Hand-over after the visit to the consumer electronics brand.

They want a foldable camera quadcopter with GPS, sold under their own label and made for them under contract. The buyers are beginners who film on holiday and carry it in a day bag. Volume is 100,000 a year. The price aim is 25 US dollars ex works, without the hand controller.

What they need:

- Folded by hand, it fits the pocket of their existing case: 185 x 175 x 60 mm, propellers fitted.
- Ready to fly it weighs under 200 g, well clear of the 250 g class.
- It hovers for 0.18 hours on a charge. The battery is 3.7 V, like their other toys, and charges from the micro USB lead they already pack.
- On a full battery, total thrust is at least 1.3 times the weight. It carries nothing but its own camera.
- It survives a hard landing of 30 N upward on any one landing point.
- The 1080p camera tilts by hand from level to at least 50° down and holds its setting. The picture goes to a phone over Wi-Fi; control is by their 2.4 GHz hand controller.
- The user swaps the battery without tools, cannot insert it the wrong way round and never handles a soft cell.
- A broken propeller can be changed at home with a small screwdriver.
- One button switches it on and off, and must stop the rotors even if the software has hung.

It flies in gardens and parks, in dry, calm weather. Rain is excluded in the manual.

The factory is a toy maker that moulds plastics and assembles by hand. Its moulds open in one direction only, without sliding cores, and its lines work with screwdrivers and small bench machines.

---

## What has to be lifted, and what hits the ground

I aim at 160 g ready to fly. The sum of the pieces may come out nearer 179 g, so I size the hover at 0.43 N a rotor: 4 x 0.43 = 1.72 N, or 175 g. Full thrust is 0.65 N a rotor. The structural case is the landing, 30 N upward on one foot. Thrust is small beside it.

## Large slow rotors, because there is one cell

At 3.7 V the flight time depends on rotor area. The ideal hover power of a rotor is T^1.5 / √(2ρA). For 0.43 N and a 145 mm propeller that is 1.4 W. A 65 mm propeller driven straight from a small motor needs 145/65 = 2.2 times as much, and would about halve the flight.

A 145 mm propeller needs about 5 mN m at 5,100 rpm. Brushless motors give that directly, but four of them with their controllers do not fit a 25 dollar aircraft that also carries a camera and GPS. I take brushed coreless motors, 8.5 x 20 mm, with one spur stage. Ten teeth on sixty at module 0.4 give 6 to 1 at 14 mm centres.

- Hover: 0.93 mN m x 6 x 0.9 = 5.0 mN m at the rotor, with the motor at 30,600 rpm.
- Flat out: 1.4 x 6 x 0.9 = 7.6 mN m against 7.5 needed, at 6,300 rpm.

The whole aircraft draws about 7 A in hover. A 1,500 mAh pouch cell used to 85 % gives 1.5 x 0.85 / 7 = 0.18 h.

## Arms that fold past the hull but not into each other

The rotors stand on a 160 mm square, which leaves 15 mm between discs. The hull is 48.5 mm wide. The obvious hinge is at its side, but from there an arm is about 60 mm long. Folded back, front and rear pods would both end at mid length, in the same place. Stacking them does not work: a pod with its foot is 34 mm tall, and the case allows 60 mm in all.

So four fixed stubs carry the hinges out to (±44, ±57.5), and the moving arm is only 42.5 mm long. It swings 128.8° about a vertical axis until the pod lies on the hull. Front and rear pods then lie one behind the other, with about 0.65 mm between the lips of their feet. At these hinges an arm 1 mm longer would collide.

## A hinge made by closing two shells

A one-piece fork would need a sliding core. I split it: the lower plate belongs to the belly, the upper plate to the frame, and the arm is trapped when the two close. A 5 mm post on the belly is the pivot. A collar on the frame takes the post's top and reaches into the arm's hub.

On landing, 30 N acts 28.5 mm from the hinge. The arm's heel bears 6.2 mm behind the axis and its hub lifts the collar 3.6 mm in front of it: 30 x 34.7 / 9.8 = 106 N. The hinge screw's head bears on a ring of 4.6 mm², so the ABS there sees 23 MPa against a yield of about 42.

The posts are 144.7 mm apart across the diagonal, and two mouldings may differ by about a quarter of a millimetre over that length. Collar to post and collar to hub therefore have 0.15 mm a side, and the arm turns on the post alone.

A sprung tongue on the cover under each arm clicks into notches in the lower plate, open and folded. Acetal suits it, because it bends repeatedly and slides.

## Pod and propeller

The arm is a PC/ABS channel, open below, ending in a 29.4 mm pod. Four ribs grip the motor. Two 683 ball bearings sit in a tower beside it, their centres 9.3 mm apart, and a web between socket and tower keeps the gear centres. The 2.99 mm steel shaft slides into both bearings, and an E-clip below takes the thrust. The main gear is acetal and the pinion nylon.

Air passes through holes in gear and deck, past the motor, and out through slits and a hole in the foot. The brief excludes rain, so nothing is sealed.

The propeller is polypropylene, which bends before it breaks. It sits on flats and is kept on by an M1.6 screw under a press-in cap that a fingernail can lift.

## Camera, battery and button

The camera turns on two pegs in open notches of the belly, closed from above by fingers of the frame. Squeezed silicone washers hold the tilt.

The cell lies in a welded ABS case with its own charger board and micro USB socket. It slides in from the tail onto a blade plug. A latch in its floor is pressed through a window in the belly, and ridged ears draw the pack out. An off-centre rib on the lid lets it enter one way only.

The button works a latch circuit that opens the main switch without the processor.

## Boards and leads

The flight board hangs on four silicone grommets under the canopy, and the GPS receiver lies behind it. A 15 N push on the button would bow the board by about 2 mm between its grommets, so two ribs of the frame catch it after 0.3 mm. The Wi-Fi board sits in the belly behind the camera, joined to it by a flat cable whose loop pays out the tilt.

Each arm has two motor leads and two lamp leads. They drop beside the hub into the hollow lower fork plate and rise through the stub to a four-pole plug, so none runs outside.

## Moulds that open one way

At 100,000 a year every plastic piece is injection moulded. Hull and feet are ABS and the arms PC/ABS, with walls of about 1 to 1.8 mm. Slits, peg notches and wire ways run out to a rim, so that core and cavity can form them without slides. Arms and propellers come in two mirrored hands each, which need separate tools.

Motors, bearings, clips, screws, connectors, cell, camera module, video board and receiver are bought.

## Assembly and repair

1. Bearings, shaft with gear, and clip go into the arm, then lamp, motor, leads, cover and foot.
2. Video board, battery plug and camera go into the belly, and the arms onto their posts.
3. The frame closes over them and is screwed down. Board, receiver and plugs follow.
4. The canopy is screwed on from below; then come propellers and battery.

The user can change propellers and battery. A new motor or arm means opening the hull.

## Check against the brief

- Folded size: met, about 166 x 157 x 54 mm. The rigid blades must first be turned by hand to lie askew across the hull.
- Mass: met, 160 g aimed at and 179 g at the upper estimate.
- 0.18 h hover: to be tested. The calculation just reaches it at 175 g, with no margin; at 179 g it misses, with 0.182 x (175 / 179)^1.5 = 0.176 h. Before release the mass must come down to 175 g or the cell must grow.
- Thrust: met, 4 x 0.65 = 2.6 N, which is 1.5 times 179 g. It falls as the cell empties.
- 30 N landing: to be tested. The hinge screw's seat holds, but I estimate that an ABS arm would bear only about 26 N if the load lasts. So the arms are moulded in PC/ABS, a dearer plastic that yields at about 54 MPa: 26 x 54 / 42 = 33 N. A slightly tilted landing bears on the outer edge of the foot's flat sole, 4 mm further out, where that falls to 33 x 28.5 / 32.5 = 29 N, so the 1.8 mm walls at the arm's root must grow. Before release, trial arms must bear 30 N on one foot. A flat fall from over half a metre will probably still break something.
- Camera: 1080p met; tilt met at 60°; hold to be tested.
- Wi-Fi picture, 2.4 GHz control and GPS: all fitted; range and reception to be tested.
- Battery swap, one-way entry, enclosed cell: met.
- 3.7 V and micro USB: met. At 0.3 A a charge takes at least 1.5 / 0.3 = 5 hours, which is slow.
- Propeller change: met, with one M1.6 cross-recess screw under the cap. Glue locks its thread, so spares need fresh coated screws. Marks to tell the two hands apart aren't in the model yet.
- Stop without software: met by the circuit. The rotors have no guards, so the button sits in the middle of the canopy, √(80² + 80²) - 72.5 - 4.65 = 36 mm clear of every disc. With the button 40 mm further forward, its edge would be only 12 mm outside the front discs. Guards of only 5 g each would cut the hover to about 0.18 x (175 / 195)^1.5 = 0.15 h, so the rotors stay bare, and a warning pad-printed on the canopy beside the button says to keep fingers and faces away from them. The manual repeats it. The hazard stays open: the brand must still tell us whether it prefers guards and a shorter flight.
- Moulds without slides: met.
- Screwdrivers and small bench machines: enough for assembly if the circuit boards come with their parts soldered on and the factory has an ultrasonic welder for the battery lid, which we have to ask.
- 25 dollars: not costed. The aim decided the brushed motors. Parts, moulding and labour must be priced before tools are ordered.

One more trade-off: 0.12 mm of play over 6.5 mm of post lets an arm rock about 1.1°, or 2.1 mm at the blade tip. Thrust and the tongue hold it at one end of that play in flight.

design.py (build123d, millimetres) builds the pieces and their assembly, and ends with product, the parts list, where each made piece names the folder of its shop programs. Its other words: bodies: what moves as one, the first standing still; joins: how the copies of a body hold; joints: a tree, each at 0 in the pose drawn; after: joints that move first; holds_by: the pair that keeps a setting, or hand, or load; stops: copies that meet at the end of a range; couples: gears, screws, belts and cables; followers: pushed along until they touch; cables: drawn only; order: each copy with the way it comes from, and how far; show: about six seconds of the product at work; comes_out: pulls right out; limbs: a latch, tab or flap that bends as part of its piece; yearly: how many are made in a year; spec: the ratings, loads, sizes and flows of such a product; drives: what moves each axis; balances: it walks, flies, swims or balances. Part 1 of 2:

FILE: design.py
"""Folding camera quadcopter: four geared coreless rotors on arms that swing in forked stubs. The nose points to -y, the aircraft's left is +x."""

import functools
import math

from build123d import *


# Mouldings
WALL = 1.1
RIB = 1.1  # at the root
DRAFT = 1
RIB_DRAFT = 0.7
SEAM = 0.05
PRESS, RIB_PRESS, KNURL_PRESS = 0.04, 0.1, 0.02  # interference on the diameter: of plain seats, of ribs that give, and under a knurl that bites further
GLUE_PLAY = 0.08  # a side
LEAD_IN = 0.3

# Thread-forming screws
SCREW_D, SCREW_L, SHORT_SCREW_L = 1.7, 6, 5
SCREW_HEAD_D, SCREW_HEAD_H = 3.2, 1.4
PILOT_D, CLEAR_D, WELL_D, BOSS_D = 1.45, 1.9, 4.1, 4.2  # the pilot hole at its mouth

# Axes
ROTOR_XY = 80
ARM_L = 42.5  # hinge to rotor
ARM_ANGLE = 32  # from abeam
HINGE_X = ROTOR_XY - ARM_L * math.cos(math.radians(ARM_ANGLE))
HINGE_Y = ROTOR_XY - ARM_L * math.sin(math.radians(ARM_ANGLE))
CORNERS = {"front left": (1, -1), "rear right": (-1, 1), "front right": (-1, -1), "rear left": (1, 1)}
BLADE_ANGLES = (2, 143, 103, 87)  # from +x, in the order of CORNERS

# Hull
BODY_W, NOSE_W, TAIL_W = 48.5, 37, 39
NOSE_Y, WAIST_FRONT_Y, WAIST_REAR_Y, TAIL_Y = -70, -30, 36, 65.5
CORNER_R = 2
BELLY_Z, SPLIT_Z, CANOPY_Z = 5.6, 25, 32.5
DECK_Z = SPLIT_Z + 1
FLOOR_Z = BELLY_Z + WALL
BELLY_ROWS = [(BELLY_Z, 41, -57, 24, 37.4), (13.5, 44.5, -68, 32.5, 38.2), (19.8, 48.2, -68.8, 35.5, 38.7), (SPLIT_Z, BODY_W, -69.2, 36.2, TAIL_W)]  # z, width, nose y, nose width, tail width
CANOPY_ROWS = [(-72, 33.4, 33.1), (-64, 35.9, 33.9), (-56, 38.4, 34.5), (-49, 40.5, 34.8), (-43, 41.4, 35), (-36, 41.9, 35), (-27, 42.2, 35), (-14, 42.3, 35), (-1, 42.3, 35),
               (12, 42.3, 35), (24, 42.3, 35), (36, 42.1, 34.6), (47, 41.5, 34.2), (57, 39.7, 33.8), (67, 34.6, 33.3)]  # y, crown z, edge z
CREASE_X, CREASE_DROP, FLANK_BULGE = 17, 0.22, 0.4  # the top panel meets the flanks in a crease, this share of the way from crown to edge
CANOPY_SCREWS = [(14.5, -55), (-14.5, -55), (13, 55), (-13, 55)]
CANOPY_SCREW_Z, CANOPY_BOSS_Z = 28.2, 29.3
CANOPY_GUIDES_Y = (0, 12)
BUTTON_Y, BUTTON_D, BUTTON_TOP_Z, BUTTON_FLANGE_Z = 0, 9.3, 42.8, 39
BUTTON_PLAY, BUTTON_TRAVEL = 0.4, 0.3  # free under its collar, so that it never holds the switch down; the switch's stroke
STRIP_W, STRIP_T, STRIP_RIM, STRIP_SUNK = 33, 1.4, 1.1, 0.25
NOSE_LAMP_X, NOSE_LAMP_Y = 8, -63
NOSE_LAMP_Z = (DECK_Z + CANOPY_Z) / 2
VENTS_X, VENT_W, VENT_Z = (12.4, 14.9), 1.1, 15
CHEEK_X, CHEEK_Z = 12.4, 10.5  # the chin's cheeks beside the camera
DECK_WINDOWS = [(0, -51.5, 20, 6), (0, 8, 14, 44), (15.5, 3, 9, 44), (-15.5, 3, 9, 44), (16.6, -12.5, 11.2, 16)]  # x, y, width, length

# Stubs and forks, in the arm's frame: x out along the arm, y toward the side that it folds to
STUB_W, STUB_L, STUB_TOP_Z = 16, 33, 31
TRAY_Z, TRAY_TOP_Z, FORK_Z = 16.8, 19.8, 28.2
TRAY_FLOOR_Z, TRAY_RIB, TRAY_RIB_ANGLES = 18.3, 1.4, (245, 290, 335)  # the ribs brace the post on the side that has no leads
FORK_SLOT_L = 17
CROSS_RIB_Y, CROSS_RIB_T, GUSSET_Y, GUSSET_X = 34, 1.8, 53, 21.7  # ribs of the deck that take up the stubs' two walls
WIRE_WAY_X = 18  # the stubs open into the hull as far in as this
POST_D, HUB_D, POST_PLAY, POST_PILOT = 5, 7.3, 0.12, 2.2
COLLAR_PLAY = 0.3  # on the diameter, round the post's top and in the arm's hub: frame and belly shrink differently, and the arm turns on the post alone
HULL_CLEAR_D = 2.1  # for the screws that join frame and belly
HINGE_SCREW_Z = 29.95
SEAT_Z = 26.75  # a collar of the frame reaches into the arm as far as this, and the detent keeps the hub up against it
STUB_SCREW, STUB_SCREW_Z, STUB_BOSS_Z = (-14, -2.8), 22.6, 23.9
NOTCH_DEPTH, NOTCH_FLANK, NOTCH_LAND, DETENT_PRELOAD = 0.5, 35, 0.5, 0.2

# Arm and pod
ARM_W, ARM_Z, ARM_TOP_Z, ARM_WALL = 12.4, 20, 28, 1.1
BEVEL_W, BEVEL_H, BEVEL_FROM, BEVEL_FULL = 1.5, 2.5, 8, 14
POD_D, LOBE_D, POD_TOP_Z, POD_RIM = 29.4, 13.4, 34, 1.6
FOLD = round(90 + ARM_ANGLE + math.degrees(math.asin((HINGE_X - (BODY_W + POD_D) / 2) / ARM_L)), 1)  # the pods then lie on the hull, one behind the other
POD_DECK_Z, POD_DECK_TOP_Z = 29.2, 30.3
TOWER_D, TOWER_Z = 9.3, 18
LIP_W, LIP_TOP_Z = 15, 25
COVER_T, TONGUE_TIP_T, COVER_FROM, COVER_TO, COVER_SCREW_X = 1.5, 0.9, 6.3, 21.5, 19
TONGUE_ROOT = COVER_SCREW_X - BOSS_D / 2
FOOT_SCREW_Y, FOOT_SCREW_Z, FOOT_BOSS_Z = 10, 21.4, 22.5
ROOT_WALL, ROOT_L, SIDE_WALL = 1.8, 11, 1.5
HUB_SHOULDER_D = 10.8  # round the frame's collar; it runs into the root's wall
HUB_RIB_ANGLES = (135, 180)  # they tie the hub to the root
HUB_WEB, HUB_WEB_FLARE = 1.6, 5.5  # a web ties it to both side walls, and runs out along them as far as this
WEB_ANGLES, WEB_Z = (55, -55), 23.4  # from the bearing tower to the pod's wall
AIR_HOLES, AIR_HOLE_D = [(ARM_L - 5, 7), (ARM_L - 5, -7)], 4  # downwash goes through gear and deck, past the motor and out of the foot
SOCKET_WINDOW_Y, SOCKET_WINDOW_W, SOCKET_RIB_Z = 2, 1.6, 21.6  # air and the lamp's leads enter the motor's socket here, and the leads pass under its ribs
SLITS_X, SLIT_W, SLIT_Z = (-1.8, 3.4), 2, 11  # cooling slits in both sides of the foot, from the motor's axis
WEDGE_ROWS = [(1.6, ARM_L - 9.1, 4.9), (ARM_Z, ARM_L + 7.1, 7.2)]  # z, centre and radius of the wedge's round outer end
WEDGE_SIDE, FOOT_WALL = 5.8, 1  # half the wedge's width at the motor
LAMP_D, LAMP_FLANGE_D, FOOT_LAMP_X, FOOT_LAMP_Z = 3, 3.8, ARM_L + 9, 21.6
LEAD_SLIT_W, LEAD_SLIT_R, LEAD_SLIT_Z = 1.1, 7, 27.2  # holds the lamp's two leads in a web

# Drive
MODULE, GEAR_TEETH, PINION_TEETH, SHIFT, BACKLASH = 0.4, 60, 10, 0.4, 0.12  # tooth counts
RATIO = GEAR_TEETH / PINION_TEETH
MOTOR_X = ARM_L - MODULE * (GEAR_TEETH + PINION_TEETH) / 2
GEAR_Z, GEAR_TOP_Z, GEAR_WEB, GEAR_HOLES, GEAR_HOLE_D, GEAR_HOLE_R, GEAR_ANGLE = 31.2, 33.7, 1, 6, 3.2, 6.6, 12
PINION_Z, PINION_H, PINION_TIP_D = 30.5, 3.4, 4.96
MOTOR_D, MOTOR_L, MOTOR_SHAFT_D, MOTOR_SHAFT_L = 8.5, 20, 1, 5
BEARING_BORE, BEARING_D, BEARING_W = 3, 7, 3  # bearing 683
CLIP_GROOVE_D, CLIP_D, CLIP_T = 1.9, 4.5, 0.5  # DIN 6799
SHAFT_Z, SHAFT_TOP_Z, FLATS_Z, FLATS_AF = 16, 45, 40.5, 2.5
SHAFT_D = BEARING_BORE - 0.01  # as plated: it slides into both bearings, and gear and clip locate it
JOURNAL_Z, CLIP_Z = POD_DECK_TOP_Z - BEARING_W, TOWER_Z - 0.2  # the clip stands clear of the tower's tolerance
PROP_SCREW_D, PROP_SCREW_L, PROP_FLANGE_D, PROP_FLANGE_T = 1.6, 3, 4.5, 0.4  # it tightens on the shaft's end, and its flange keeps the hub on
TAP_DRILL_D, TAP_DEPTH, TAP_DRILL_DEPTH, CLIP_GROOVE_W = 1.25, 4.3, 5.4, 0.55

# Propeller
PROP_D, PROP_HUB_D, PROP_STEM_D, PROP_HUB_Z, PROP_TOP_Z, BLADE_Z = 145, 10.2, 7.4, 42.8, 48.5, 45.5
BLADE_ROWS = [(2, 3.8, 3.8, 2.6, 1.9), (9, 5.6, 5.8, 3.8, 1.6), (16, 7.3, 8.4, 5, 1.35), (23, 8.1, 9.2, 5.2, 1.2), (31, 7.9, 8.7, 4.7, 1.1), (39, 7.5, 8, 4.1, 1.05),
              (47, 7.1, 7.3, 3.6, 1), (56, 6.6, 6.6, 3, 0.95), (65, 6.1, 5.8, 2.5, 0.9), (74, 5.6, 5.1, 2.1, 0.85)]  # radius, leading edge, trailing edge, rise, thickness
BLADE_EDGE, BLADE_CAMBER, TIP_RAKE, DIHEDRAL = 0.7, 0.035, 2.5, 1
CAP_D, CAP_H, CAP_SPIGOT_D, CAP_SPIGOT_L = 9.6, 5.2, 6.4, 3
CAP_RIBS, CAP_RIB_D, CAP_PLAY = 3, 1.4, 0.2  # the cap is pushed in, and grips by its ribs alone
NAIL_NOTCH_W, NAIL_NOTCH_DEPTH = 3.6, 0.8  # in the hub's rim, to lift the cap by

# Camera
CAMERA_Y, CAMERA_Z, CAMERA_TILT = -64, 15.4, 60  # pivot and tilt
CAMERA_W, CAMERA_H, CAMERA_R, CAMERA_FRONT, CAMERA_REAR = 19, 11.4, 3.4, 9.5, 4.2
BEZEL_W, BEZEL_H, BEZEL_R, BEZEL_RIM, BEZEL_DEPTH = 16.8, 9.2, 2.6, 1.1, 1
CAMERA_WALL, PEG_D, SENSOR_W, LENS_D, LENS_NOSE_D, FLAT_CABLE_Y = 1.15, 3, 8.5, 7, 5, -1.6
CAMERA_GAP = 0.3  # between shell and back: the back seats on the module, and is glued by its spigot
NICHE_W, NICHE_Y, NICHE_WALL = 20.5, -55.5, 1.3
TILT_STOP_T = 1.7
WASHER_D, WASHER_T, PEG_PLAY = 6, 1, 0.2  # friction washers of the tilt
VIDEO_Y, VIDEO_Z, VIDEO_W, VIDEO_L, VIDEO_SCREWS = -41.5, 11.5, 24, 20, [(9.5, -7.5), (-9.5, 7.5)]

# Battery
PACK_W, PACK_FRONT_Y, PACK_REAR_Y, PACK_Z, PACK_RIM_Z, PACK_WALL = 33.4, -15.4, 66, 6.8, 19, 1.1
BAY_W, BAY_RAIL_X, GUIDE_TOP_Z, GUIDE_MERGE_Y = 33.8, 8.2, 8.9, 48
BAY_TOP_Z = PACK_RIM_Z + PACK_WALL + 0.15
KEY_X, KEY_W, KEY_H, KEY_PLAY = 4.5, 1.2, 1.3, 0.6  # a rib on the lid passes a notch in the lintel, so that the pack enters one way only
EAR_X, EAR_T, EAR_L, EAR_RIDGES, EAR_RIDGE_D = 14.2, 1.6, 6.5, 3, 1.4
CELL_W, CELL_L, CELL_T, CELL_Y = 30, 52, 9, -7.2
LATCH_W, LATCH_T, LATCH_ROOT_Y, LATCH_Y, LATCH_BARB, LATCH_PLAY, LATCH_WINDOW = 12, 1.3, 45.5, 61.2, 1.1, 0.5, 8
POWER_W, POWER_H, POWER_PITCH, POWER_L, POWER_FLANGE, POWER_WALL = 10, 5, 5, 6, 2.2, 1.5
POWER_Y = PACK_FRONT_Y - POWER_WALL - POWER_FLANGE / 2
POWER_Z = PACK_RIM_Z - POWER_H / 2
CHARGER_W, CHARGER_L, CHARGER_Y, CHARGER_Z, CHARGER_PEG_X = 28, 13, 58.2, 14.8, 11.5
CHARGER_R, CHARGER_HOLE_D, CHARGER_PADS, CHARGER_PITCH, CHARGE_LAMP = 1, 2, (7, -4.3), 4.2, (7, 3.6)
USB_W, USB_H, USB_L, USB_Y = 7.5, 2.6, 5, CHARGER_Y + CHARGER_L / 2 + 0.65  # micro USB B

# Flight board
BOARD_W, BOARD_FRONT_Y, BOARD_REAR_Y, BOARD_Z, BOARD_T, BOARD_R = 32, -50, 38, 30, 1, 2
BOARD_TOP_Z = BOARD_Z + BOARD_T
BOARD_SCREWS, GROMMET_HOLE_D, GROMMET_D, GROMMET_LIP = [(12, -37), (-12, -37), (12, 34), (-12, 34)], 4, 5.6, 0.8
SHOULDER_D, SHOULDER_L, SHOULDER_HEAD_D = 3, 2.2, 5  # the screw seats on its shoulder and squeezes the grommet by 15 %
BOARD_BOSS_Z = BOARD_Z + (BOARD_T - SHOULDER_L) / 2
ARM_SOCKETS = [(12, -26, 90), (-12, 24.5, -90), (-12, -26, -90), (12, 24.5, 90)]  # x, y, turn, in the order of CORNERS
LAMP_SOCKET, VIDEO_SOCKET, GPS_SOCKET, SUPPLY_SOCKET = (-9.5, -45.5, 0), (9.5, -45.5, 0), (0, 33.5, 180), (11.2, -12.7, 90)
ARM_PLUG = dict(poles=4, pitch=1.5, width=9.75, back=2.8, front=3.3, height=2, proud=1.5)  # Molex Pico-Lock 1.5
SUPPLY_PLUG = dict(poles=4, pitch=2, width=12, back=3.4, front=4.2, height=2, proud=1.5)  # Molex Pico-Lock 2.0
SIGNAL_PLUG = dict(poles=4, pitch=1.25, width=6.75, back=1.05, front=4.45, height=3.5, proud=1.2)  # Molex PicoBlade
GPS_PLUG = dict(SIGNAL_PLUG, poles=6, width=9.25)
AERIAL_PAD, BAROMETER = (-14, -1.5), (10.5, 1)
FOAM_W, FOAM_T, FOAM_R, FOAM_WINDOW, FOAM_SQUEEZE, HOOD_BORE = 10, 3, 1, 4, 0.75, 5.8  # the barometer stands in the foam's window, which a hood in the canopy shuts
SWITCH_W, SWITCH_H, SWITCH_BODY_H = 6, 4.3, 3.5
GPS_Y, GPS_W = 54, 18

BOTTOM = (Align.CENTER, Align.CENTER, Align.MIN)
TOP = (Align.CENTER, Align.CENTER, Align.MAX)
CUT = Mode.SUBTRACT
HANDS = [-sx * sy for sx, sy in CORNERS.values()]  # 1: folds anticlockwise and carries a clockwise propeller
HEADINGS = [math.degrees(math.atan2(sy * (ROTOR_XY - HINGE_Y), sx * (ROTOR_XY - HINGE_X))) for sx, sy in CORNERS.values()]
ARMS = [Location((sx * HINGE_X, sy * HINGE_Y, 0), (0, 0, heading)) for (sx, sy), heading in zip(CORNERS.values(), HEADINGS)]


def lean(height, draft=DRAFT):
    return height * math.tan(math.radians(draft))


def extrude_drafted(sketch, z0, z1, draft=DRAFT, mode=Mode.ADD):
    """Extrudes a sketch from z0, up or down, narrowing toward z1."""
    prisms = [Solid.extrude_taper(face if face.normal_at().Z > 0 else -face, (0, 0, abs(z1 - z0)), draft) for face in sketch.faces()]
    add([Pos(Z=z0) * (prism if prism.center().Z * (z1 - z0) > 0 else prism.mirror(Plane.XY)) for prism in prisms], mode=mode)


def boss(d, z0, z1, draft=RIB_DRAFT, mode=Mode.ADD):
    """A round boss or cored hole, d across at z0, narrowing toward z1."""
    height, plane = abs(z1 - z0), Plane((0, 0, z0), z_dir=(0, 0, z1 - z0))
    add(Solid.make_cone(d / 2, d / 2 - lean(height, draft), height, plane) if draft else Solid.make_cylinder(d / 2, height, plane), mode=mode)


def bore(d, z0, z1, lead_in=0, draft=0):
    """A hole from its mouth at z0 to z1."""
    boss(d, z0, z1, draft, CUT)
    if lead_in:
        boss(d + 2 * lead_in, z0, z0 + math.copysign(1.5 * lead_in, z1 - z0), 45, CUT)


def pilot(z0, z1):
    """The tapered hole in which a screw forms its thread."""
    bore(PILOT_D, z0, z1, 0.25, RIB_DRAFT)


def rib(x, y, width, length, z0, z1, draft=RIB_DRAFT, mode=Mode.ADD):
    """A rib, or a notch, of that size at z0, narrowing toward z1."""
    extrude_drafted(Pos(x, y) * Face.make_rect(width, length), z0, z1, draft, mode)


def polygon(*corners):
    return Face(Wire.make_polygon(corners))


def at_corners(shape):
    """A shape in the arm's frame, at all four stubs."""
    return [arm * (shape if hand > 0 else shape.mirror(Plane.XZ)) for arm, hand in zip(ARMS, HANDS)]


def corner_points(x, y):
    return [(arm * Pos(x, y * hand)).position for arm, hand in zip(ARMS, HANDS)]


# ---- Hull


def hull_outline(inset=0, width=BODY_W, nose_y=NOSE_Y, nose_w=NOSE_W, tail_w=TAIL_W, tail_y=TAIL_Y):
    half, nose, tail = width / 2 - inset, (nose_w / 2 - inset, nose_y + inset), (tail_w / 2 - inset, tail_y - inset)
    with BuildSketch() as plan:
        with BuildLine():
            TangentArc((half, WAIST_FRONT_Y), nose, tangent=(0, -1))
            Line((half, WAIST_FRONT_Y), (half, WAIST_REAR_Y))
            TangentArc((half, WAIST_REAR_Y), tail, tangent=(0, 1))
            mirror(about=Plane.YZ)
            Line(nose, (-nose[0], nose[1]))
            Line(tail, (-tail[0], tail[1]))
        make_face()
        ends = plan.vertices().group_by(Axis.Y)
        fillet(ends[0] + ends[-1], CORNER_R - inset)
    return plan.sketch


def canopy_section(y, crown, edge, wall):
    waist, end, width = (WAIST_FRONT_Y, NOSE_Y, NOSE_W) if y < 0 else (WAIST_REAR_Y, TAIL_Y, TAIL_W)
    half = BODY_W / 2 - (BODY_W - width) / 2 * max((y - waist) / (end - waist), 0) ** 2
    drop, wide, deep = CREASE_DROP * (crown - edge), half - CREASE_X, (1 - CREASE_DROP) * (crown - edge)
    height = lambda t: crown - drop - deep * (t - FLANK_BULGE * t * (1 - t))
    slope = lambda t: deep / wide * (1 - FLANK_BULGE * (1 - 2 * t))
    flank = [(CREASE_X + wide * t, height(t) - wall * math.hypot(1, slope(t))) for t in (0, 0.7, 1 + 0.8 / wide)]
    with BuildSketch(Plane.XZ.offset(-y)) as section:
        with BuildLine():
            ThreePointArc(*flank)
            Line(flank[-1], (flank[-1][0], ARM_Z))
            mirror(about=Plane.YZ)
            ThreePointArc(flank[0], (0, crown - wall), (-CREASE_X, flank[0][1]))
            Line((flank[-1][0], ARM_Z), (-flank[-1][0], ARM_Z))
        make_face()
    return section.sketch


@functools.cache
def canopy_form(wall=0, z=CANOPY_Z):
    with BuildPart() as form:
        loft([canopy_section(*row, wall) for row in CANOPY_ROWS])
        extrude_drafted(hull_outline(wall + lean(CANOPY_Z - SPLIT_Z) - lean(CANOPY_Z - z)), z, BUTTON_TOP_Z + 2, mode=Mode.INTERSECT)
    return form.part


@functools.cache
def make_canopy():
    # The warning beside the button is printed but not drawn
    with BuildPart() as inside:
        with Locations(*CANOPY_SCREWS):
            boss(BOSS_D, BUTTON_TOP_Z, CANOPY_BOSS_Z)
            pilot(CANOPY_BOSS_Z, BUTTON_TOP_Z)
        with Locations((0, BUTTON_Y)):
            boss(BUTTON_D + 2.4, BUTTON_TOP_Z, BUTTON_FLANGE_Z + BUTTON_PLAY)  # collar that guides the button
        with Locations(BAROMETER):  # hood on the barometer's foam
            hood_z = BOARD_TOP_Z + FOAM_T - FOAM_SQUEEZE
            boss(HOOD_BORE + 2 * RIB - 0.2, BUTTON_TOP_Z, hood_z)
            bore(HOOD_BORE, hood_z, BUTTON_TOP_Z, draft=RIB_DRAFT)
        add(canopy_form(WALL / 2, DECK_Z - 1), mode=Mode.INTERSECT)
    with BuildPart() as canopy:
        add(canopy_form())
        add(canopy_form(WALL, CANOPY_Z - 1), mode=CUT)
        add(inside.part)
        with Locations((0, BUTTON_Y)):
            bore(BUTTON_D + 0.3, BUTTON_FLANGE_Z + BUTTON_PLAY, BUTTON_TOP_Z + 1, 0.15)
    return canopy.part


def make_power_button():
    with BuildPart() as button:
        boss(BUTTON_D, BUTTON_FLANGE_Z, BUTTON_TOP_Z)
        fillet(button.edges().group_by(Axis.Z)[-1], 0.4)
        boss(BUTTON_D + 2, BUTTON_FLANGE_Z, BUTTON_FLANGE_Z - 0.9)
        bore(BUTTON_D - 2.2, BUTTON_FLANGE_Z - 0.9, BUTTON_TOP_Z - WALL, draft=DRAFT)
        boss(2.4, BUTTON_TOP_Z - WALL, BOARD_TOP_Z + SWITCH_H)  # stem
        fillet(button.edges().filter_by(GeomType.CIRCLE).filter_by_position(Axis.Z, BUTTON_TOP_Z - WALL - 0.1, BUTTON_TOP_Z - WALL + 0.1).sort_by(SortBy.RADIUS)[-1], 0.4)
        with BuildSketch(Plane.XY.offset(BUTTON_TOP_Z)):  # relief that the finger finds it by
            Circle(2.7)
            Circle(1.7, mode=CUT)
            with Locations((0, 2)):
                Rectangle(2.8, 3, mode=CUT)
                SlotOverall(3.2, 1, rotation=90)
        extrude(amount=-0.25, mode=CUT)
    return button.part


def stub_outline(inset=0):
    with BuildSketch() as plan:
        with BuildLine():
            half = STUB_W / 2 - inset
            Polyline((0, half), (-STUB_L, half), (-STUB_L, -half), (0, -half))
            ThreePointArc((0, -half), (half, 0), (0, half))
        make_face()
    return plan.sketch


@functools.cache
def stub_channel():
    """The hollow of one stub, from below; it ends inside the hull, along the deck."""
    with BuildSketch() as plan:
        add(stub_outline(WALL))
        with Locations(ARMS[0].inverse() * Pos(0, -HINGE_Y)):
            Rectangle(2 * WIRE_WAY_X, 2 * ROTOR_XY, mode=CUT)
    with BuildPart() as channel:
        extrude_drafted(plan.sketch, TRAY_TOP_Z - 1, STUB_TOP_Z - WALL)
    return channel.part


@functools.cache
def fork_slot():
    """The room in which an arm swings. Its short side is the stop for the arm's heel."""
    heel, reach = -ARM_W / 2 - SEAM - lean(1), STUB_W / 2 + 1
    with BuildPart() as slot:
        extrude_drafted(polygon((heel, -reach), (reach, -reach), (reach, reach), (-FORK_SLOT_L - 1, reach), (heel - 3, -1), (heel, -1)), ARM_Z - 1.5, FORK_Z)
    return slot.part


@functools.cache
def hull_shadow():
    """The belly's room under the frame."""
    with BuildPart() as shadow:
        extrude_drafted(hull_outline(-0.2), TRAY_TOP_Z - 1, SPLIT_Z)
    return shadow.part


@functools.cache
def make_frame():
    finger_x, stop_y = NICHE_W / 2 + 0.8, CAMERA_Y - (CAMERA_H / 2) * math.tan(math.radians(CAMERA_TILT / 2))
    with BuildPart() as stub:
        extrude_drafted(stub_outline(), TRAY_TOP_Z, STUB_TOP_Z)
        chamfer(stub.edges().group_by(Axis.Z)[-1].sort_by(Axis.X)[1:], 0.7)
    with BuildPart() as stop_wall:
        rib(-ARM_W / 2 - 0.4, -4.7, 2, 5, STUB_TOP_Z - WALL, TRAY_TOP_Z)
        add(fork_slot(), mode=CUT)
    with BuildPart() as frame:
        add(at_corners(stub.part))
        add(hull_shadow(), mode=CUT)
        extrude_drafted(hull_outline(), SPLIT_Z, CANOPY_Z)
        extrude_drafted(hull_outline(WALL), CANOPY_Z, DECK_Z, mode=CUT)
        add(at_corners(stub_channel()), mode=CUT)
        add(at_corners(fork_slot()), mode=CUT)
        add(at_corners(stop_wall.part))
        for sx, sy in CORNERS.values():
            rib(sx * (GUSSET_X - 3), sy * GUSSET_Y, 6, RIB + 0.3, DECK_Z, CANOPY_BOSS_Z + 0.6)
            rib(sx * (BODY_W / 2 - 2.3), sy * CROSS_RIB_Y, 3.4, RIB + 0.3, DECK_Z, STUB_TOP_Z + 0.5)
        for side in (1, -1):
            rib(0, side * CROSS_RIB_Y, BODY_W - 4, CROSS_RIB_T, DECK_Z, BOARD_Z - 1.1)
            rib(0, side * CROSS_RIB_Y, BODY_W - 3.4, CROSS_RIB_T, SPLIT_Z, BAY_TOP_Z + KEY_H + 0.3)
        rib(*GPS_SOCKET[:2], GPS_PLUG["width"], 2 * CROSS_RIB_T, BOARD_Z, DECK_Z + 1.5, mode=CUT)  # room for the socket's pins
        with Locations(*corner_points(0, 0)):  # collars that take the hinge posts' tops and stand in the arms
            boss(HUB_D, STUB_TOP_Z - WALL, SEAT_Z)
            bore(POST_D - 2 * lean(SEAT_Z - TRAY_TOP_Z, RIB_DRAFT) + COLLAR_PLAY, SEAT_Z, SEAT_Z + POST_PILOT, 0.1)
            bore(HULL_CLEAR_D, STUB_TOP_Z, ARM_TOP_Z)
            bore(SCREW_HEAD_D + 0.6, STUB_TOP_Z, HINGE_SCREW_Z)
        with Locations(*corner_points(*STUB_SCREW)):
            boss(BOSS_D + 0.2, STUB_TOP_Z - WALL, STUB_BOSS_Z)
            pilot(STUB_BOSS_Z, STUB_TOP_Z - WALL)
        with Locations(*BOARD_SCREWS):
            boss(SHOULDER_HEAD_D, DECK_Z, BOARD_BOSS_Z)
            boss(BOSS_D - 0.4, SPLIT_Z, BOARD_BOSS_Z - SCREW_L)
            pilot(BOARD_BOSS_Z, BOARD_BOSS_Z - SCREW_L)
        with Locations(*CANOPY_SCREWS):  # cups that locate the canopy
            boss(WELL_D + 2.4, DECK_Z, CANOPY_BOSS_Z + 1)
            bore(BOSS_D, CANOPY_BOSS_Z + 1, CANOPY_BOSS_Z, draft=5)
            bore(WELL_D, SPLIT_Z, CANOPY_SCREW_Z, draft=RIB_DRAFT)
            bore(CLEAR_D, CANOPY_BOSS_Z, SPLIT_Z)
        rib(0, NOSE_Y + 0.5, STRIP_W + 0.3, 2.2, CANOPY_Z, DECK_Z, mode=CUT)  # seat of the light strip
        for side in (1, -1):
            rib(side * (STRIP_W / 2 - 1), NOSE_Y + 3.15, 5.4, RIB, DECK_Z, CANOPY_Z - 2)  # behind the strip's ears
            rib(side * BAY_RAIL_X, (PACK_FRONT_Y + TAIL_Y) / 2, RIB, TAIL_Y - PACK_FRONT_Y - 1.5, SPLIT_Z, BAY_TOP_Z)  # rails over the battery
            rib(side * (BAY_RAIL_X + 0.8), BUTTON_Y, 3, RIB + 0.3, DECK_Z, BOARD_Z - 0.3)  # catch the board when the button is pushed hard
            rib(side * finger_x, CAMERA_Y, NICHE_WALL, PEG_D, SPLIT_Z, CAMERA_Z + PEG_D / 2)  # fingers on the camera's pegs
            for y in CANOPY_GUIDES_Y:
                rib(side * (BODY_W / 2 - 2.15), y, 1.4, RIB + 0.3, DECK_Z, CANOPY_Z + 1.2)
                rib(side * (BODY_W / 2 - 1.4), y, 1.2, RIB + 0.2, DECK_Z, CANOPY_Z - 0.2)
        rib(0, TAIL_Y - 0.75, BAY_W - 0.2, WALL, SPLIT_Z, BAY_TOP_Z)  # lintel of the battery bay
        rib(KEY_X, TAIL_Y - 0.75, KEY_W + 2 * KEY_PLAY, WALL + 1, BAY_TOP_Z, BAY_TOP_Z + KEY_H + 0.2, mode=CUT)
        rib(0, POWER_Y, 6, RIB, SPLIT_Z, POWER_Z + POWER_H / 2 + 1)  # finger on the battery plug
        rib(0, stop_y - TILT_STOP_T / 2, CAMERA_W - 1, TILT_STOP_T, SPLIT_Z, CAMERA_Z + CAMERA_H / 2)  # both stops of the camera
        with BuildSketch(Plane.XY.offset(SPLIT_Z)):
            for x, y, width, length in DECK_WINDOWS:
                with Locations((x, y)):
                    RectangleRounded(width, length, 2)
        extrude(amount=DECK_Z - SPLIT_Z, mode=CUT)
    return frame.part


@functools.cache
def belly_form(wall=0):
    """The belly's outside, or with a wall the room inside it."""
    bottom, chine, *upper = BELLY_ROWS
    floor = [a + (b - a) * wall / (chine[0] - bottom[0]) for a, b in zip(bottom, chine)]
    floor[2] += 0.6 * wall  # the chin slopes, and the sides lean
    rows = [floor, (chine[0] + 0.4 * wall, *chine[1:]), *upper]
    with BuildPart() as form:
        loft([Pos(Z=z) * hull_outline(1.15 * wall, *plan, TAIL_Y - lean(SPLIT_Z - z)) for z, *plan in rows], ruled=True)
    return form.part


@functools.cache
def camera_niche(wall=0):
    with BuildPart() as niche:
        spread = lean(SPLIT_Z - BELLY_Z, RIB_DRAFT) / 2
        rib(0, NICHE_Y - 10, NICHE_W + 2 * (wall + spread), 20 + 2 * wall, BELLY_Z - 1, SPLIT_Z + 1)
    return niche.part


@functools.cache
def tray_hollow():
    """The wire way in a lower fork plate; the detent's track stays standing round it."""
    half = STUB_W / 2 - WALL
    with BuildSketch() as plan:
        with BuildLine():
            track_end = (half * math.cos(math.radians(FOLD + 18)), half * math.sin(math.radians(FOLD + 18)))
            Polyline(track_end, (-STUB_W / 2, track_end[1]), (-STUB_W / 2, half), (-STUB_L - 1, half), (-STUB_L - 1, -half), (0, -half))
            ThreePointArc((0, -half), (half, 0), track_end)
        make_face()
    with BuildPart() as hollow:
        extrude(Pos(Z=TRAY_FLOOR_Z) * plan.sketch, TRAY_TOP_Z - TRAY_Z, dir=(0, 0, 1))
    return hollow.part


@functools.cache
def belly_openings():
    """All that is open to the belly's rim: stubs, battery bay, pegs, camera cable and vents."""
    with BuildPart() as stub_way:
        extrude_drafted(stub_outline(-0.15), SPLIT_Z + 1, TRAY_TOP_Z)
    with BuildPart() as openings:
        add(at_corners(stub_way.part))
        rib(0, TAIL_Y - 3, BAY_W + 2 * lean(SPLIT_Z + 1 - FLOOR_Z, RIB_DRAFT), 8.5, SPLIT_Z + 1, FLOOR_Z)
        rib(0, NICHE_Y + 0.5, 7, 3.6, SPLIT_Z + 1, CAMERA_Z - 2)
        for side in (1, -1):
            with BuildSketch(Plane.YZ.offset(side * (NICHE_W / 2 + 0.6))):
                with BuildLine():
                    flare = PEG_D / 2 + lean(SPLIT_Z + 1 - CAMERA_Z, RIB_DRAFT)
                    Polyline((CAMERA_Y - PEG_D / 2, CAMERA_Z), (CAMERA_Y - flare, SPLIT_Z + 1), (CAMERA_Y + flare, SPLIT_Z + 1), (CAMERA_Y + PEG_D / 2, CAMERA_Z))
                    ThreePointArc((CAMERA_Y + PEG_D / 2, CAMERA_Z), (CAMERA_Y, CAMERA_Z - PEG_D / 2), (CAMERA_Y - PEG_D / 2, CAMERA_Z))
                make_face()
            extrude(amount=1.2, both=True)
            for x in VENTS_X:
                rib(side * x, NOSE_Y + 1.8, VENT_W + 0.2, 4, SPLIT_Z + 1, VENT_Z)
    return openings.part


def detent_profile(tip_z, z):
    """The ridge of a detent, or its notch."""
    half = NOTCH_LAND / 2 + (z - tip_z) / math.tan(math.radians(NOTCH_FLANK))
    return polygon((-NOTCH_LAND / 2, tip_z), (NOTCH_LAND / 2, tip_z), (half, z), (-half, z))


@functools.cache
def make_belly():
    with BuildPart() as tray:
        extrude_drafted(stub_outline(), TRAY_TOP_Z, TRAY_Z)
        chamfer(tray.edges().group_by(Axis.Z)[0].sort_by(Axis.X)[1:], 0.7)
    with BuildPart() as notches:
        for angle in (0, FOLD):
            with BuildSketch(Plane.YZ.rotated((0, 0, angle)).offset(HUB_D / 2 + 2)):
                add(detent_profile(TRAY_TOP_Z - NOTCH_DEPTH, TRAY_TOP_Z + 0.2))
            extrude(amount=3.6)
    with BuildPart() as braces:  # from the post to the fork plate's rim and to the stub's screw; the arm's heel comes down on them
        for angle, length in [(math.degrees(math.atan2(STUB_SCREW[1], STUB_SCREW[0])), -STUB_SCREW[0] - 2), *[(angle, STUB_W / 2 - WALL / 2) for angle in TRAY_RIB_ANGLES]]:
            with Locations(Rot(Z=angle)):
                rib(length / 2, 0, length, TRAY_RIB, TRAY_FLOOR_Z, TRAY_TOP_Z)
    with BuildPart() as room:
        add(belly_form(WALL))
        add(camera_niche(NICHE_WALL), mode=CUT)
    with BuildPart() as guides:  # lead the pack in from the mouth on
        for side in (1, -1):
            inner, outer = side * (BAY_W / 2 - 0.1), side * (BAY_W / 2 + RIB + 0.2)
            extrude_drafted(polygon((inner, PACK_FRONT_Y), (outer, PACK_FRONT_Y), (outer, GUIDE_MERGE_Y), (side * BODY_W / 2, GUIDE_MERGE_Y), (side * BODY_W / 2, TAIL_Y), (inner, TAIL_Y)), BELLY_Z, GUIDE_TOP_Z)
        add(belly_form(WALL / 2), mode=Mode.INTERSECT)
    with BuildPart() as belly:
        add(belly_form())
        add(at_corners(tray.part))
        for side in (1, -1):
            rib(side * (CHEEK_X - 1.5), CAMERA_Y - 0.4, 3, 7, BELLY_ROWS[1][0] + 0.1, CHEEK_Z)
        add(room.part, mode=CUT)
        add(guides.part)
        add(camera_niche(), mode=CUT)
        add(belly_openings(), mode=CUT)
        add(at_corners(tray_hollow()), mode=CUT)
        add(at_corners(notches.part), mode=CUT)
        add(at_corners(braces.part))
        with Locations(*corner_points(0, 0)):  # hinge posts
            post_top, point_z = SEAT_Z + POST_PILOT, SEAT_Z + POST_PILOT - 0.15
            boss(HUB_D - 0.5, TRAY_FLOOR_Z, TRAY_TOP_Z)
            boss(HUB_D + 0.4, TRAY_FLOOR_Z, TRAY_FLOOR_Z + 0.6, 45)
            boss(POST_D, TRAY_TOP_Z, point_z)
            boss(POST_D - 2 * lean(point_z - TRAY_TOP_Z, RIB_DRAFT), point_z, post_top, 45)
            pilot(post_top, HINGE_SCREW_Z - SCREW_L - 0.7)
            bore(POST_D - 2.2, TRAY_Z, HINGE_SCREW_Z - SCREW_L - 1.7, draft=DRAFT)
        with Locations(*corner_points(*STUB_SCREW)):
            boss(WELL_D + 2.5, TRAY_FLOOR_Z, STUB_BOSS_Z)
            bore(WELL_D, TRAY_Z, STUB_SCREW_Z, draft=RIB_DRAFT)
            bore(HULL_CLEAR_D, TRAY_Z, STUB_BOSS_Z)
        with Locations(*[(x, y + VIDEO_Y) for x, y in VIDEO_SCREWS]):
            boss(BOSS_D, FLOOR_Z, VIDEO_Z)
            pilot(VIDEO_Z, FLOOR_Z)
        for side in (1, -1):  # the battery plug's flange slides down between these walls
            rib(0, POWER_Y + side * (POWER_FLANGE + POWER_WALL) / 2, POWER_W + 6, POWER_WALL, FLOOR_Z, POWER_Z + 1)
            rib(side * (POWER_W / 2 + 2.7), PACK_FRONT_Y - 5.6, POWER_WALL, 11, FLOOR_Z, POWER_Z - 1)  # takes the push of plugging in
        rib(0, POWER_Y, POWER_W + 0.4, POWER_L, POWER_Z + 1, POWER_Z - POWER_H / 2, mode=CUT)
        with Locations(*CANOPY_SCREWS):  # ways for the screwdriver, which also let the air out
            bore(WELL_D, BELLY_Z - 1, BELLY_ROWS[1][0])
        with BuildSketch(Plane.XY.offset(BELLY_Z)):  # window for the battery's latch
            with Locations((0, LATCH_Y + LATCH_PLAY - LATCH_WINDOW / 2)):
                RectangleRounded(LATCH_W + 3, LATCH_WINDOW, 1)
        extrude(amount=WALL, mode=CUT)
    return belly.part


def make_light_strip():
    """Stands on its face; z runs aft."""
    height, lamp = CANOPY_Z - DECK_Z - 0.2, NOSE_LAMP_Y - NOSE_Y - 0.1
    with BuildPart() as strip:
        Box(STRIP_W, height, STRIP_T, align=BOTTOM)
        rib(0, 0, STRIP_W - 2 * STRIP_RIM, height - 2 * STRIP_RIM, 0, STRIP_SUNK, 30, CUT)
        for side in (1, -1):
            with Locations((side * (STRIP_W / 2 - 0.4), 0, STRIP_T)):  # ears
                Box(2, height, 1, align=BOTTOM)
            with Locations((side * NOSE_LAMP_X, 0)):  # lamp sockets
                boss(LAMP_D + 2.4, STRIP_T, lamp - 1)
                bore(LAMP_D + 2 * GLUE_PLAY, lamp - 1, STRIP_T, 0.15)
    return strip.part


# ---- Camera; z runs forward from the pivot, y up


def camera_outline(inset=0):
    with BuildSketch() as plan:
        RectangleRounded(CAMERA_W - 2 * inset, CAMERA_H - 2 * inset, CAMERA_R - inset)
    return plan.sketch


def bezel_outline(inset=0):
    with BuildSketch() as plan:
        RectangleRounded(BEZEL_W - 2 * inset, BEZEL_H - 2 * inset, BEZEL_R - inset)
    return plan.sketch


def make_camera_shell():
    with BuildPart() as shell:
        extrude_drafted(camera_outline(), 0, CAMERA_FRONT, RIB_DRAFT)
        extrude_drafted(camera_outline(), 0, CAMERA_GAP - CAMERA_REAR, RIB_DRAFT)
        chamfer(shell.edges().group_by(Axis.Z)[-1], 0.25)
        with Locations(Rot(Y=90)):
            Cylinder((PEG_D - PEG_PLAY) / 2, NICHE_W + 2.8)  # pegs
        extrude_drafted(camera_outline(CAMERA_WALL), -CAMERA_REAR, CAMERA_FRONT - BEZEL_DEPTH - 1, RIB_DRAFT, CUT)
        extrude(Pos(Z=CAMERA_FRONT) * bezel_outline(-GLUE_PLAY), -BEZEL_DEPTH, mode=CUT)
        bore(LENS_D + 0.2, CAMERA_FRONT - BEZEL_DEPTH - 1, CAMERA_FRONT)
    return shell.part


def make_camera_back():
    with BuildPart() as back:
        extrude(Pos(Z=-CAMERA_REAR) * camera_outline(0.05), -CAMERA_WALL)
        chamfer(back.edges().group_by(Axis.Z)[0], 0.4)
        extrude_drafted(camera_outline(CAMERA_WALL + GLUE_PLAY), -CAMERA_REAR, 1.8 - CAMERA_REAR, RIB_DRAFT)
        extrude_drafted(camera_outline(2 * CAMERA_WALL + GLUE_PLAY), 1.8 - CAMERA_REAR, -CAMERA_REAR, mode=CUT)
        with Locations((2.8, 0.6), (-2.8, 0.6)):  # pins that hold the camera module forward
            boss(1.8, -CAMERA_REAR, 0)
        with BuildSketch(Plane.XY.offset(-CAMERA_REAR)):  # for the flat cable
            with Locations((0, FLAT_CABLE_Y)):
                SlotOverall(6.5, 1.4)
        extrude(amount=-CAMERA_WALL, mode=CUT)
    return back.part


def make_camera_bezel():
    with BuildPart() as bezel:
        extrude(bezel_outline(), BEZEL_DEPTH + 0.25)
        extrude(bezel_outline(BEZEL_RIM), BEZEL_DEPTH + 0.25, mode=CUT)
        chamfer(bezel.edges().group_by(Axis.Z)[-1], 0.15)
    return bezel.part


def make_camera_window():
    with BuildPart() as window:
        extrude(bezel_outline(BEZEL_RIM + GLUE_PLAY), BEZEL_DEPTH + 0.05)
        bore(LENS_NOSE_D + 0.3, BEZEL_DEPTH + 0.05, 0, 0.5)  # the lens looks through this
    return window.part


def make_camera_module():
    front = CAMERA_FRONT - BEZEL_DEPTH
    with BuildPart() as module:
        Box(SENSOR_W, SENSOR_W, front - 1, align=BOTTOM)
        boss(LENS_D, front - 1, front - 0.1, 0)
        boss(LENS_NOSE_D, front - 0.1, front + 0.7, 0)
        boss(LENS_NOSE_D - 1.2, front + 0.7, front, 60, CUT)
    return module.part


# ---- Arm


def pod_outline(pod_r, lobe_r, blend):
    """The gear's circle and the motor's, blended."""
    pod, lobe, apart = Vector(ARM_L, 0), Vector(MOTOR_X, 0), ARM_L - MOTOR_X
    along = (apart**2 + (lobe_r + blend) ** 2 - (pod_r + blend) ** 2) / (2 * apart)
    centre = lobe + Vector(along, math.sqrt((lobe_r + blend) ** 2 - along**2))
    on_pod, on_lobe = pod + (centre - pod).normalized() * pod_r, lobe + (centre - lobe).normalized() * lobe_r
    waist = centre + ((on_pod + on_lobe) / 2 - centre).normalized() * blend
    across = lambda p: (p.X, -p.Y)
    with BuildSketch() as plan:
        with BuildLine():
            ThreePointArc(across(on_pod), (ARM_L + pod_r, 0), on_pod)
            ThreePointArc(on_pod, waist, on_lobe)
            ThreePointArc(on_lobe, (MOTOR_X - lobe_r, 0), across(on_lobe))
            ThreePointArc(across(on_lobe), across(waist), across(on_pod))
        make_face()
    return plan.sketch


def beam(inset, z0, z1):
    """The arm from its root to the motor: round toward the fold, with a square heel on the other side, and bevelled on top beyond the fork."""
    half, slope = ARM_W / 2 - inset + lean(ARM_Z - z0), BEVEL_H / BEVEL_W
    with BuildSketch() as plan:
        with BuildLine():
            Polyline((-half, 0), (-half, -half), (MOTOR_X, -half), (MOTOR_X, half), (0, half))
            RadiusArc((0, half), (-half, 0), -half)
        make_face()
        fillet(plan.vertices().group_by(Axis.Y)[0].sort_by(Axis.X)[0], 0.6)
    with BuildPart() as bar:
        extrude_drafted(plan.sketch, z0, z1)
        for side in (1, -1):
            sections = []
            for x, width in ((BEVEL_FROM, -0.3), (BEVEL_FULL, BEVEL_W), (MOTOR_X + 1, BEVEL_W)):
                y = ARM_W / 2 - 0.55 * inset - width - lean(ARM_TOP_Z - ARM_Z)
                sections.append(polygon((x, side * (y - 1), z1 + slope), (x, side * (y + 3), z1 + slope), (x, side * (y + 3), z1 - 3 * slope)))
            loft(sections, ruled=True, mode=CUT)
    return bar.part


@functools.cache
def arm_hollow():
    """The wire channel, open below."""
    with BuildPart() as hollow:
        add(beam(ARM_WALL, ARM_Z - 1, ARM_TOP_Z - ARM_WALL))
        for side in (1, -1):  # the walls thicken toward the root, where a landing bends them most
            root, end, clear = side * (ARM_W / 2 - ROOT_WALL), side * (ARM_W / 2 - SIDE_WALL), side * ARM_W / 2
            extrude_drafted(polygon((-ARM_W / 2, root), (ROOT_L, root), (TONGUE_ROOT, end), (MOTOR_X, end), (MOTOR_X, clear), (-ARM_W / 2, clear)), ARM_TOP_Z, ARM_Z - 2, mode=CUT)
        with Locations((MOTOR_X, 0)):
            boss(LOBE_D - 0.1, POD_TOP_Z, ARM_Z - 2, mode=CUT)
    return hollow.part


@functools.cache
def pod_openings():
    """Notches in the pod's lower rim: for the leads, and for the foot's lip."""
    with BuildPart() as openings:
        rib(MOTOR_X - LOBE_D / 2 + 1, 0, 3, 5.6, ARM_Z - 1, ARM_TOP_Z - 2.2)
        rib(ARM_L + POD_D / 2 - 1.5, 0, 5, LIP_W + 0.3, ARM_Z - 1, LIP_TOP_Z + SEAM)
    return openings.part

@functools.cache
def make_arm():
    socket_d = LOBE_D - 2 * ARM_WALL
    with BuildPart() as arm:
        extrude_drafted(pod_outline(POD_D / 2, LOBE_D / 2, 2), ARM_Z, POD_TOP_Z)
        chamfer(arm.edges().group_by(Axis.Z)[-1], 0.3)
        add(beam(0, ARM_Z, ARM_TOP_Z))
        add(arm_hollow(), mode=CUT)
        extrude_drafted(pod_outline(POD_D / 2 - POD_RIM, LOBE_D / 2 - POD_RIM - 0.3, 3), POD_TOP_Z, POD_DECK_TOP_Z, mode=CUT)  # gear well
        with Locations((ARM_L, 0)):
            bore(POD_D - 2 * ARM_WALL, ARM_Z, POD_DECK_Z, draft=DRAFT)
        with Locations((MOTOR_X, 0)):  # motor socket with four ribs
            boss(LOBE_D - 0.3, POD_DECK_Z, ARM_Z)
            bore(socket_d - 0.4, ARM_Z, POD_DECK_Z, draft=RIB_DRAFT)
            with PolarLocations(MOTOR_D / 2 + 0.7, 4, 45):
                rib(0, 0, 1.9, RIB + 0.2, POD_DECK_Z, SOCKET_RIB_Z)
            bore(MOTOR_D - RIB_PRESS, SOCKET_RIB_Z, POD_DECK_Z, 0.4)
            for side in (1, -1):
                rib(socket_d / 2, side * SOCKET_WINDOW_Y, 2.4, SOCKET_WINDOW_W, ARM_Z, POD_DECK_Z - 1, mode=CUT)
            bore(PINION_TIP_D + 0.6, POD_DECK_Z, POD_DECK_TOP_Z)
        rib((MOTOR_X + LOBE_D / 2 + ARM_L - TOWER_D / 2) / 2, 0, 3.8, RIB + 0.4, POD_DECK_Z, ARM_Z + 1.5)  # web that keeps the centre distance
        with Locations((ARM_L, 0)):  # bearing tower
            boss(TOWER_D, POD_DECK_Z, TOWER_Z)
            with Locations(*[Rot(Z=angle) for angle in WEB_ANGLES]):
                rib((TOWER_D + POD_D - ARM_WALL) / 4 - 0.3, 0, (POD_D - ARM_WALL - TOWER_D) / 2 + 0.6, RIB + 0.1, POD_DECK_Z, WEB_Z)
            with Locations(Rot(Z=WEB_ANGLES[0])):
                rib(LEAD_SLIT_R, 0, LEAD_SLIT_W, RIB + 0.6, WEB_Z, LEAD_SLIT_Z, mode=CUT)
            bore(BEARING_D - 1, TOWER_Z, POD_DECK_TOP_Z, draft=RIB_DRAFT)
            bore(BEARING_D - PRESS, TOWER_Z, TOWER_Z + BEARING_W, 0.2)
            bore(BEARING_D - PRESS, POD_DECK_TOP_Z, POD_DECK_TOP_Z - BEARING_W, 0.2)
        with Locations((ARM_L, FOOT_SCREW_Y), (ARM_L, -FOOT_SCREW_Y)):
            boss(BOSS_D - 0.2, POD_DECK_Z, FOOT_BOSS_Z)
            pilot(FOOT_BOSS_Z, POD_DECK_Z)
        add(pod_openings(), mode=CUT)
        with Locations((FOOT_LAMP_X, 0)):  # the lamp's socket, slit for its leads
            mouth = FOOT_LAMP_Z - 0.9
            boss(LAMP_FLANGE_D + 2.2, POD_DECK_Z, mouth)
            bore(LAMP_D + 0.3, mouth, POD_DECK_Z, draft=RIB_DRAFT)
            bore(LAMP_FLANGE_D + 2 * GLUE_PLAY, mouth, FOOT_LAMP_Z, 0.15)
            rib(0, LAMP_FLANGE_D / 2 + 0.4, 1.5, 2.4, mouth, LEAD_SLIT_Z, mode=CUT)
        with Locations(*AIR_HOLES):
            bore(AIR_HOLE_D, POD_DECK_Z, POD_DECK_TOP_Z)
        with Locations((COVER_SCREW_X, 0)):
            boss(BOSS_D, ARM_TOP_Z - ARM_WALL, ARM_Z + COVER_T)
            pilot(ARM_Z + COVER_T, ARM_TOP_Z - ARM_WALL)
        boss(HUB_D, ARM_TOP_Z - ARM_WALL, ARM_Z)  # hub
        boss(HUB_SHOULDER_D, ARM_TOP_Z - ARM_WALL, SEAT_Z - 1.3)
        web = [(-HUB_WEB / 2, ARM_W / 2 - ROOT_WALL + 0.4), (HUB_WEB_FLARE, ARM_W / 2 - ROOT_WALL + 0.4), (HUB_WEB, HUB_D / 2 - 0.7)]
        extrude_drafted(polygon(*web, *[(x, -y) for x, y in reversed(web)]), ARM_TOP_Z - ARM_WALL, ARM_Z, RIB_DRAFT)
        with Locations(*[Rot(Z=angle) for angle in HUB_RIB_ANGLES]):
            rib((HUB_D + ARM_W) / 4 - ARM_WALL / 2, 0, 2.4, RIB + 0.2, ARM_TOP_Z - ARM_WALL, ARM_Z)
        bore(POST_D + POST_PLAY, ARM_Z, ARM_TOP_Z, 0.2, RIB_DRAFT)
        bore(HUB_D + COLLAR_PLAY - 0.04, ARM_TOP_Z, SEAT_Z - SEAM, 0.15, RIB_DRAFT)  # takes the frame's collar
    return arm.part


@functools.cache
def make_mirrored_arm():
    with BuildPart() as arm:
        add(make_arm())
        mirror(about=Plane.XZ, mode=Mode.REPLACE)
    return arm.part


def make_wire_cover():
    """Closes the arm's channel. Its inner end is the sprung tongue of the detent, tapered so that it bends evenly."""
    half, tip_half = ARM_W / 2 - SIDE_WALL - 0.1, ARM_W / 2 - ROOT_WALL - 0.2
    with BuildPart() as cover:
        with BuildSketch(Plane.XY.offset(ARM_Z)):
            Polygon((COVER_FROM, -tip_half), (ROOT_L, -tip_half), (TONGUE_ROOT + 1, -half), (COVER_TO, -half),
                    (COVER_TO, half), (TONGUE_ROOT + 1, half), (ROOT_L, tip_half), (COVER_FROM, tip_half), align=None)
        extrude(amount=COVER_T)
        with BuildSketch(Plane.XZ):
            Polygon((COVER_FROM, ARM_Z + TONGUE_TIP_T), (TONGUE_ROOT, ARM_Z + COVER_T), (COVER_FROM, ARM_Z + COVER_T), align=None)
        extrude(amount=ARM_W / 2, both=True, mode=CUT)
        with BuildSketch(Plane.YZ.offset(COVER_FROM)):
            add(detent_profile(TRAY_TOP_Z - NOTCH_DEPTH - DETENT_PRELOAD, ARM_Z))
        extrude(amount=1.9)
        with Locations((COVER_SCREW_X, 0)):
            bore(CLEAR_D, ARM_Z, ARM_Z + COVER_T)
    return cover.part


def wedge_outline(z, x, radius, side):
    with BuildSketch(Plane.XY.offset(z)) as plan:
        with BuildLine():
            Polyline((x, radius), (MOTOR_X, side), (MOTOR_X, -side), (x, -radius))
            ThreePointArc((x, -radius), (x + radius, 0), (x, radius))
        make_face()
    return plan.sketch


@functools.cache
def foot_form(wall=0):
    """The motor's tube and the wedge, or with a wall the room inside them."""
    (z0, x0, r0), (z1, x1, r1) = WEDGE_ROWS
    up, side = wall / (z1 - z0), WEDGE_SIDE - wall
    with BuildPart() as form:
        with Locations((MOTOR_X, 0)):
            boss(LOBE_D - 2 * wall, ARM_Z, wall)
        fillet(form.edges().group_by(Axis.Z)[0], 2.4 - wall)
        loft([wedge_outline(z0 + wall, x0 + up * (x1 - x0) - 0.45 * wall, r0 + up * (r1 - r0) - wall, side - 1), wedge_outline(z1, x1 - 0.45 * wall, r1 - wall, side)], ruled=True)
    return form.part


@functools.cache
def foot_slits():
    """The motor's cooling slits, open to the foot's rim."""
    with BuildPart() as slits:
        for side in (1, -1):
            for x in SLITS_X:
                rib(MOTOR_X + x, side * (LOBE_D / 2 - 1.3), SLIT_W + 0.1, 3.4, ARM_Z + FOOT_WALL + 1, SLIT_Z)
    return slits.part


@functools.cache
def make_foot():
    (z0, *_), (z1, x1, r1) = WEDGE_ROWS
    with BuildPart() as shell:
        add(foot_form())
        add(foot_form(FOOT_WALL), mode=CUT)
    with BuildPart() as lamp_tube:
        add(foot_form(FOOT_WALL / 2))
        with Locations((FOOT_LAMP_X, 0)):
            boss(LAMP_D + 2.4, z0, z1, mode=Mode.INTERSECT)
            boss(LAMP_D + 2.4 - 2 * lean(z1 - z0, RIB_DRAFT), z1, FOOT_LAMP_Z - 1)
    with BuildPart() as motor_rests:  # keep the motor up in its socket
        for side in (1, -1):
            rib(MOTOR_X, side * (MOTOR_D / 2 + 0.7), RIB + 0.2, 3, 0, POD_DECK_Z - MOTOR_L - 0.2)
        add(foot_form(FOOT_WALL / 2), mode=Mode.INTERSECT)
    with BuildPart() as foot:
        with Locations((ARM_L, 0)):  # the lip that shows at the pod's tip
            boss(POD_D + 0.5, ARM_Z, LIP_TOP_Z, DRAFT)
            fillet(foot.edges().group_by(Axis.Z)[-1], 0.8)
            bore(POD_D - 2, LIP_TOP_Z, ARM_Z + FOOT_WALL, draft=DRAFT)
        rib(ARM_L + POD_D / 2 - 2, 0, 8, LIP_W, ARM_Z, LIP_TOP_Z + 1, mode=Mode.INTERSECT)
        with BuildSketch(Plane.XY.offset(ARM_Z)):  # flange that closes the pod
            with Locations((ARM_L, 0)):
                Circle(POD_D / 2 - ARM_WALL - 0.1)
            with Locations((MOTOR_X, 0)):
                Circle(LOBE_D / 2 + 0.1, mode=CUT)
                Rectangle(2 * (SLITS_X[-1] + SLIT_W), POD_D, mode=CUT)
        extrude(amount=FOOT_WALL)
        extrude(wedge_outline(z1, x1 - 0.45 * FOOT_WALL, r1 - FOOT_WALL, WEDGE_SIDE - FOOT_WALL), FOOT_WALL, dir=(0, 0, 1), mode=CUT)
        add(shell.part)
        add([lamp_tube.part, motor_rests.part])
        add(foot_slits(), mode=CUT)
        with Locations((FOOT_LAMP_X, 0)):  # the lamp shines down through this
            bore(LAMP_D + 0.3, FOOT_LAMP_Z - 1, z0, 0.15)
        with Locations((ARM_L, FOOT_SCREW_Y), (ARM_L, -FOOT_SCREW_Y)):
            boss(WELL_D + 1.7, ARM_Z + FOOT_WALL, FOOT_BOSS_Z)
            bore(SCREW_HEAD_D + 0.5, ARM_Z, FOOT_SCREW_Z)
            bore(CLEAR_D, ARM_Z, FOOT_BOSS_Z)
        with Locations((MOTOR_X, 0)):  # the motor's cooling air leaves here
            bore(AIR_HOLE_D + 1, 0, FOOT_WALL)
    return foot.part


# ---- Drive


def gear_outline(teeth, shift, tip_d, backlash):
    """Involute teeth of 20 degrees, one of them on +x."""
    involute = lambda a: math.tan(a) - a
    pressure, pitch_r = math.radians(20), MODULE * teeth / 2
    base_r, root_r, tip_r = pitch_r * math.cos(pressure), pitch_r - MODULE * (1.25 - shift), tip_d / 2
    half = (MODULE * (math.pi / 2 + 2 * shift * math.tan(pressure)) - backlash) / (2 * pitch_r) + involute(pressure)
    spread = lambda r: half - involute(math.acos(min(base_r / r, 1)))
    at = lambda r, a: (r * math.cos(a), r * math.sin(a))
    radii = [root_r + (tip_r - root_r) * k / 5 for k in range(6)]
    step, edges = 2 * math.pi / teeth, []
    for a in (step * k for k in range(teeth)):
        rising, falling = ([at(r, a + way * spread(r)) for r in radii] for way in (-1, 1))
        edges += [Edge.make_spline(rising), Edge.make_three_point_arc(rising[-1], at(tip_r, a), falling[-1]), Edge.make_spline(falling[::-1]),
                  Edge.make_three_point_arc(falling[0], at(root_r, a + step / 2), at(root_r, a + step - spread(root_r)))]
    return Face(Wire(edges))


def make_main_gear():
    with BuildPart() as gear:
        extrude(Pos(Z=GEAR_Z) * gear_outline(GEAR_TEETH, -SHIFT, MODULE * (GEAR_TEETH + 2 - 2 * SHIFT), BACKLASH), GEAR_TOP_Z - GEAR_Z)
        bore(MODULE * GEAR_TEETH - 3.6, GEAR_Z, GEAR_TOP_Z - GEAR_WEB, draft=DRAFT)
        boss(6, GEAR_TOP_Z - GEAR_WEB, GEAR_Z)
        boss(4.7, GEAR_Z, POD_DECK_TOP_Z)  # bears on the inner ring, and clears the sunk shield
        with PolarLocations(GEAR_HOLE_R, GEAR_HOLES):
            bore(GEAR_HOLE_D, GEAR_TOP_Z, GEAR_Z)
        bore(SHAFT_D - KNURL_PRESS, GEAR_TOP_Z, POD_DECK_TOP_Z, 0.2)
    return gear.part


def make_pinion():
    with BuildPart() as pinion:
        extrude(gear_outline(PINION_TEETH, SHIFT, PINION_TIP_D, 0), PINION_H)
        bore(MOTOR_SHAFT_D - KNURL_PRESS, 0, PINION_H, 0.15)
    return pinion.part


def make_rotor_shaft():
    # The knurl under the gear is rolled but not drawn
    with BuildPart() as shaft:
        boss(SHAFT_D, SHAFT_Z, SHAFT_TOP_Z, 0)
        rims = shaft.edges().filter_by(GeomType.CIRCLE).sort_by(Axis.Z)
        chamfer([rims[0], rims[-1]], 0.2)
        with BuildSketch(Plane.XY.offset(CLIP_Z)):
            Circle(BEARING_BORE)
            Circle(CLIP_GROOVE_D / 2, mode=CUT)
        extrude(amount=-CLIP_GROOVE_W, mode=CUT)
        with Locations((0, FLATS_AF / 2 + 0.5, FLATS_Z), (0, -FLATS_AF / 2 - 0.5, FLATS_Z)):
            Box(BEARING_BORE, 1, SHAFT_TOP_Z - FLATS_Z, align=BOTTOM, mode=CUT)
        bore(PROP_SCREW_D, SHAFT_TOP_Z, SHAFT_TOP_Z - TAP_DEPTH)  # M1.6
        bore(TAP_DRILL_D, SHAFT_TOP_Z, SHAFT_TOP_Z - TAP_DRILL_DEPTH)
        boss(TAP_DRILL_D, SHAFT_TOP_Z - TAP_DRILL_DEPTH, SHAFT_TOP_Z - TAP_DRILL_DEPTH - 0.37, 59, CUT)
    return shaft.part


def camber_line(row, at):
    """Points on the middle line of a blade's section; at runs from -1 at the trailing edge to 1 at the leading edge."""
    r, lead, trail, rise, _ = row
    return [Vector(r, (lead - trail) / 2 + u * (lead + trail) / 2, BLADE_Z + lean(abs(r), DIHEDRAL) + u * rise / 2 + BLADE_CAMBER * (lead + trail) * (0.5 - u * u)) for u in at]
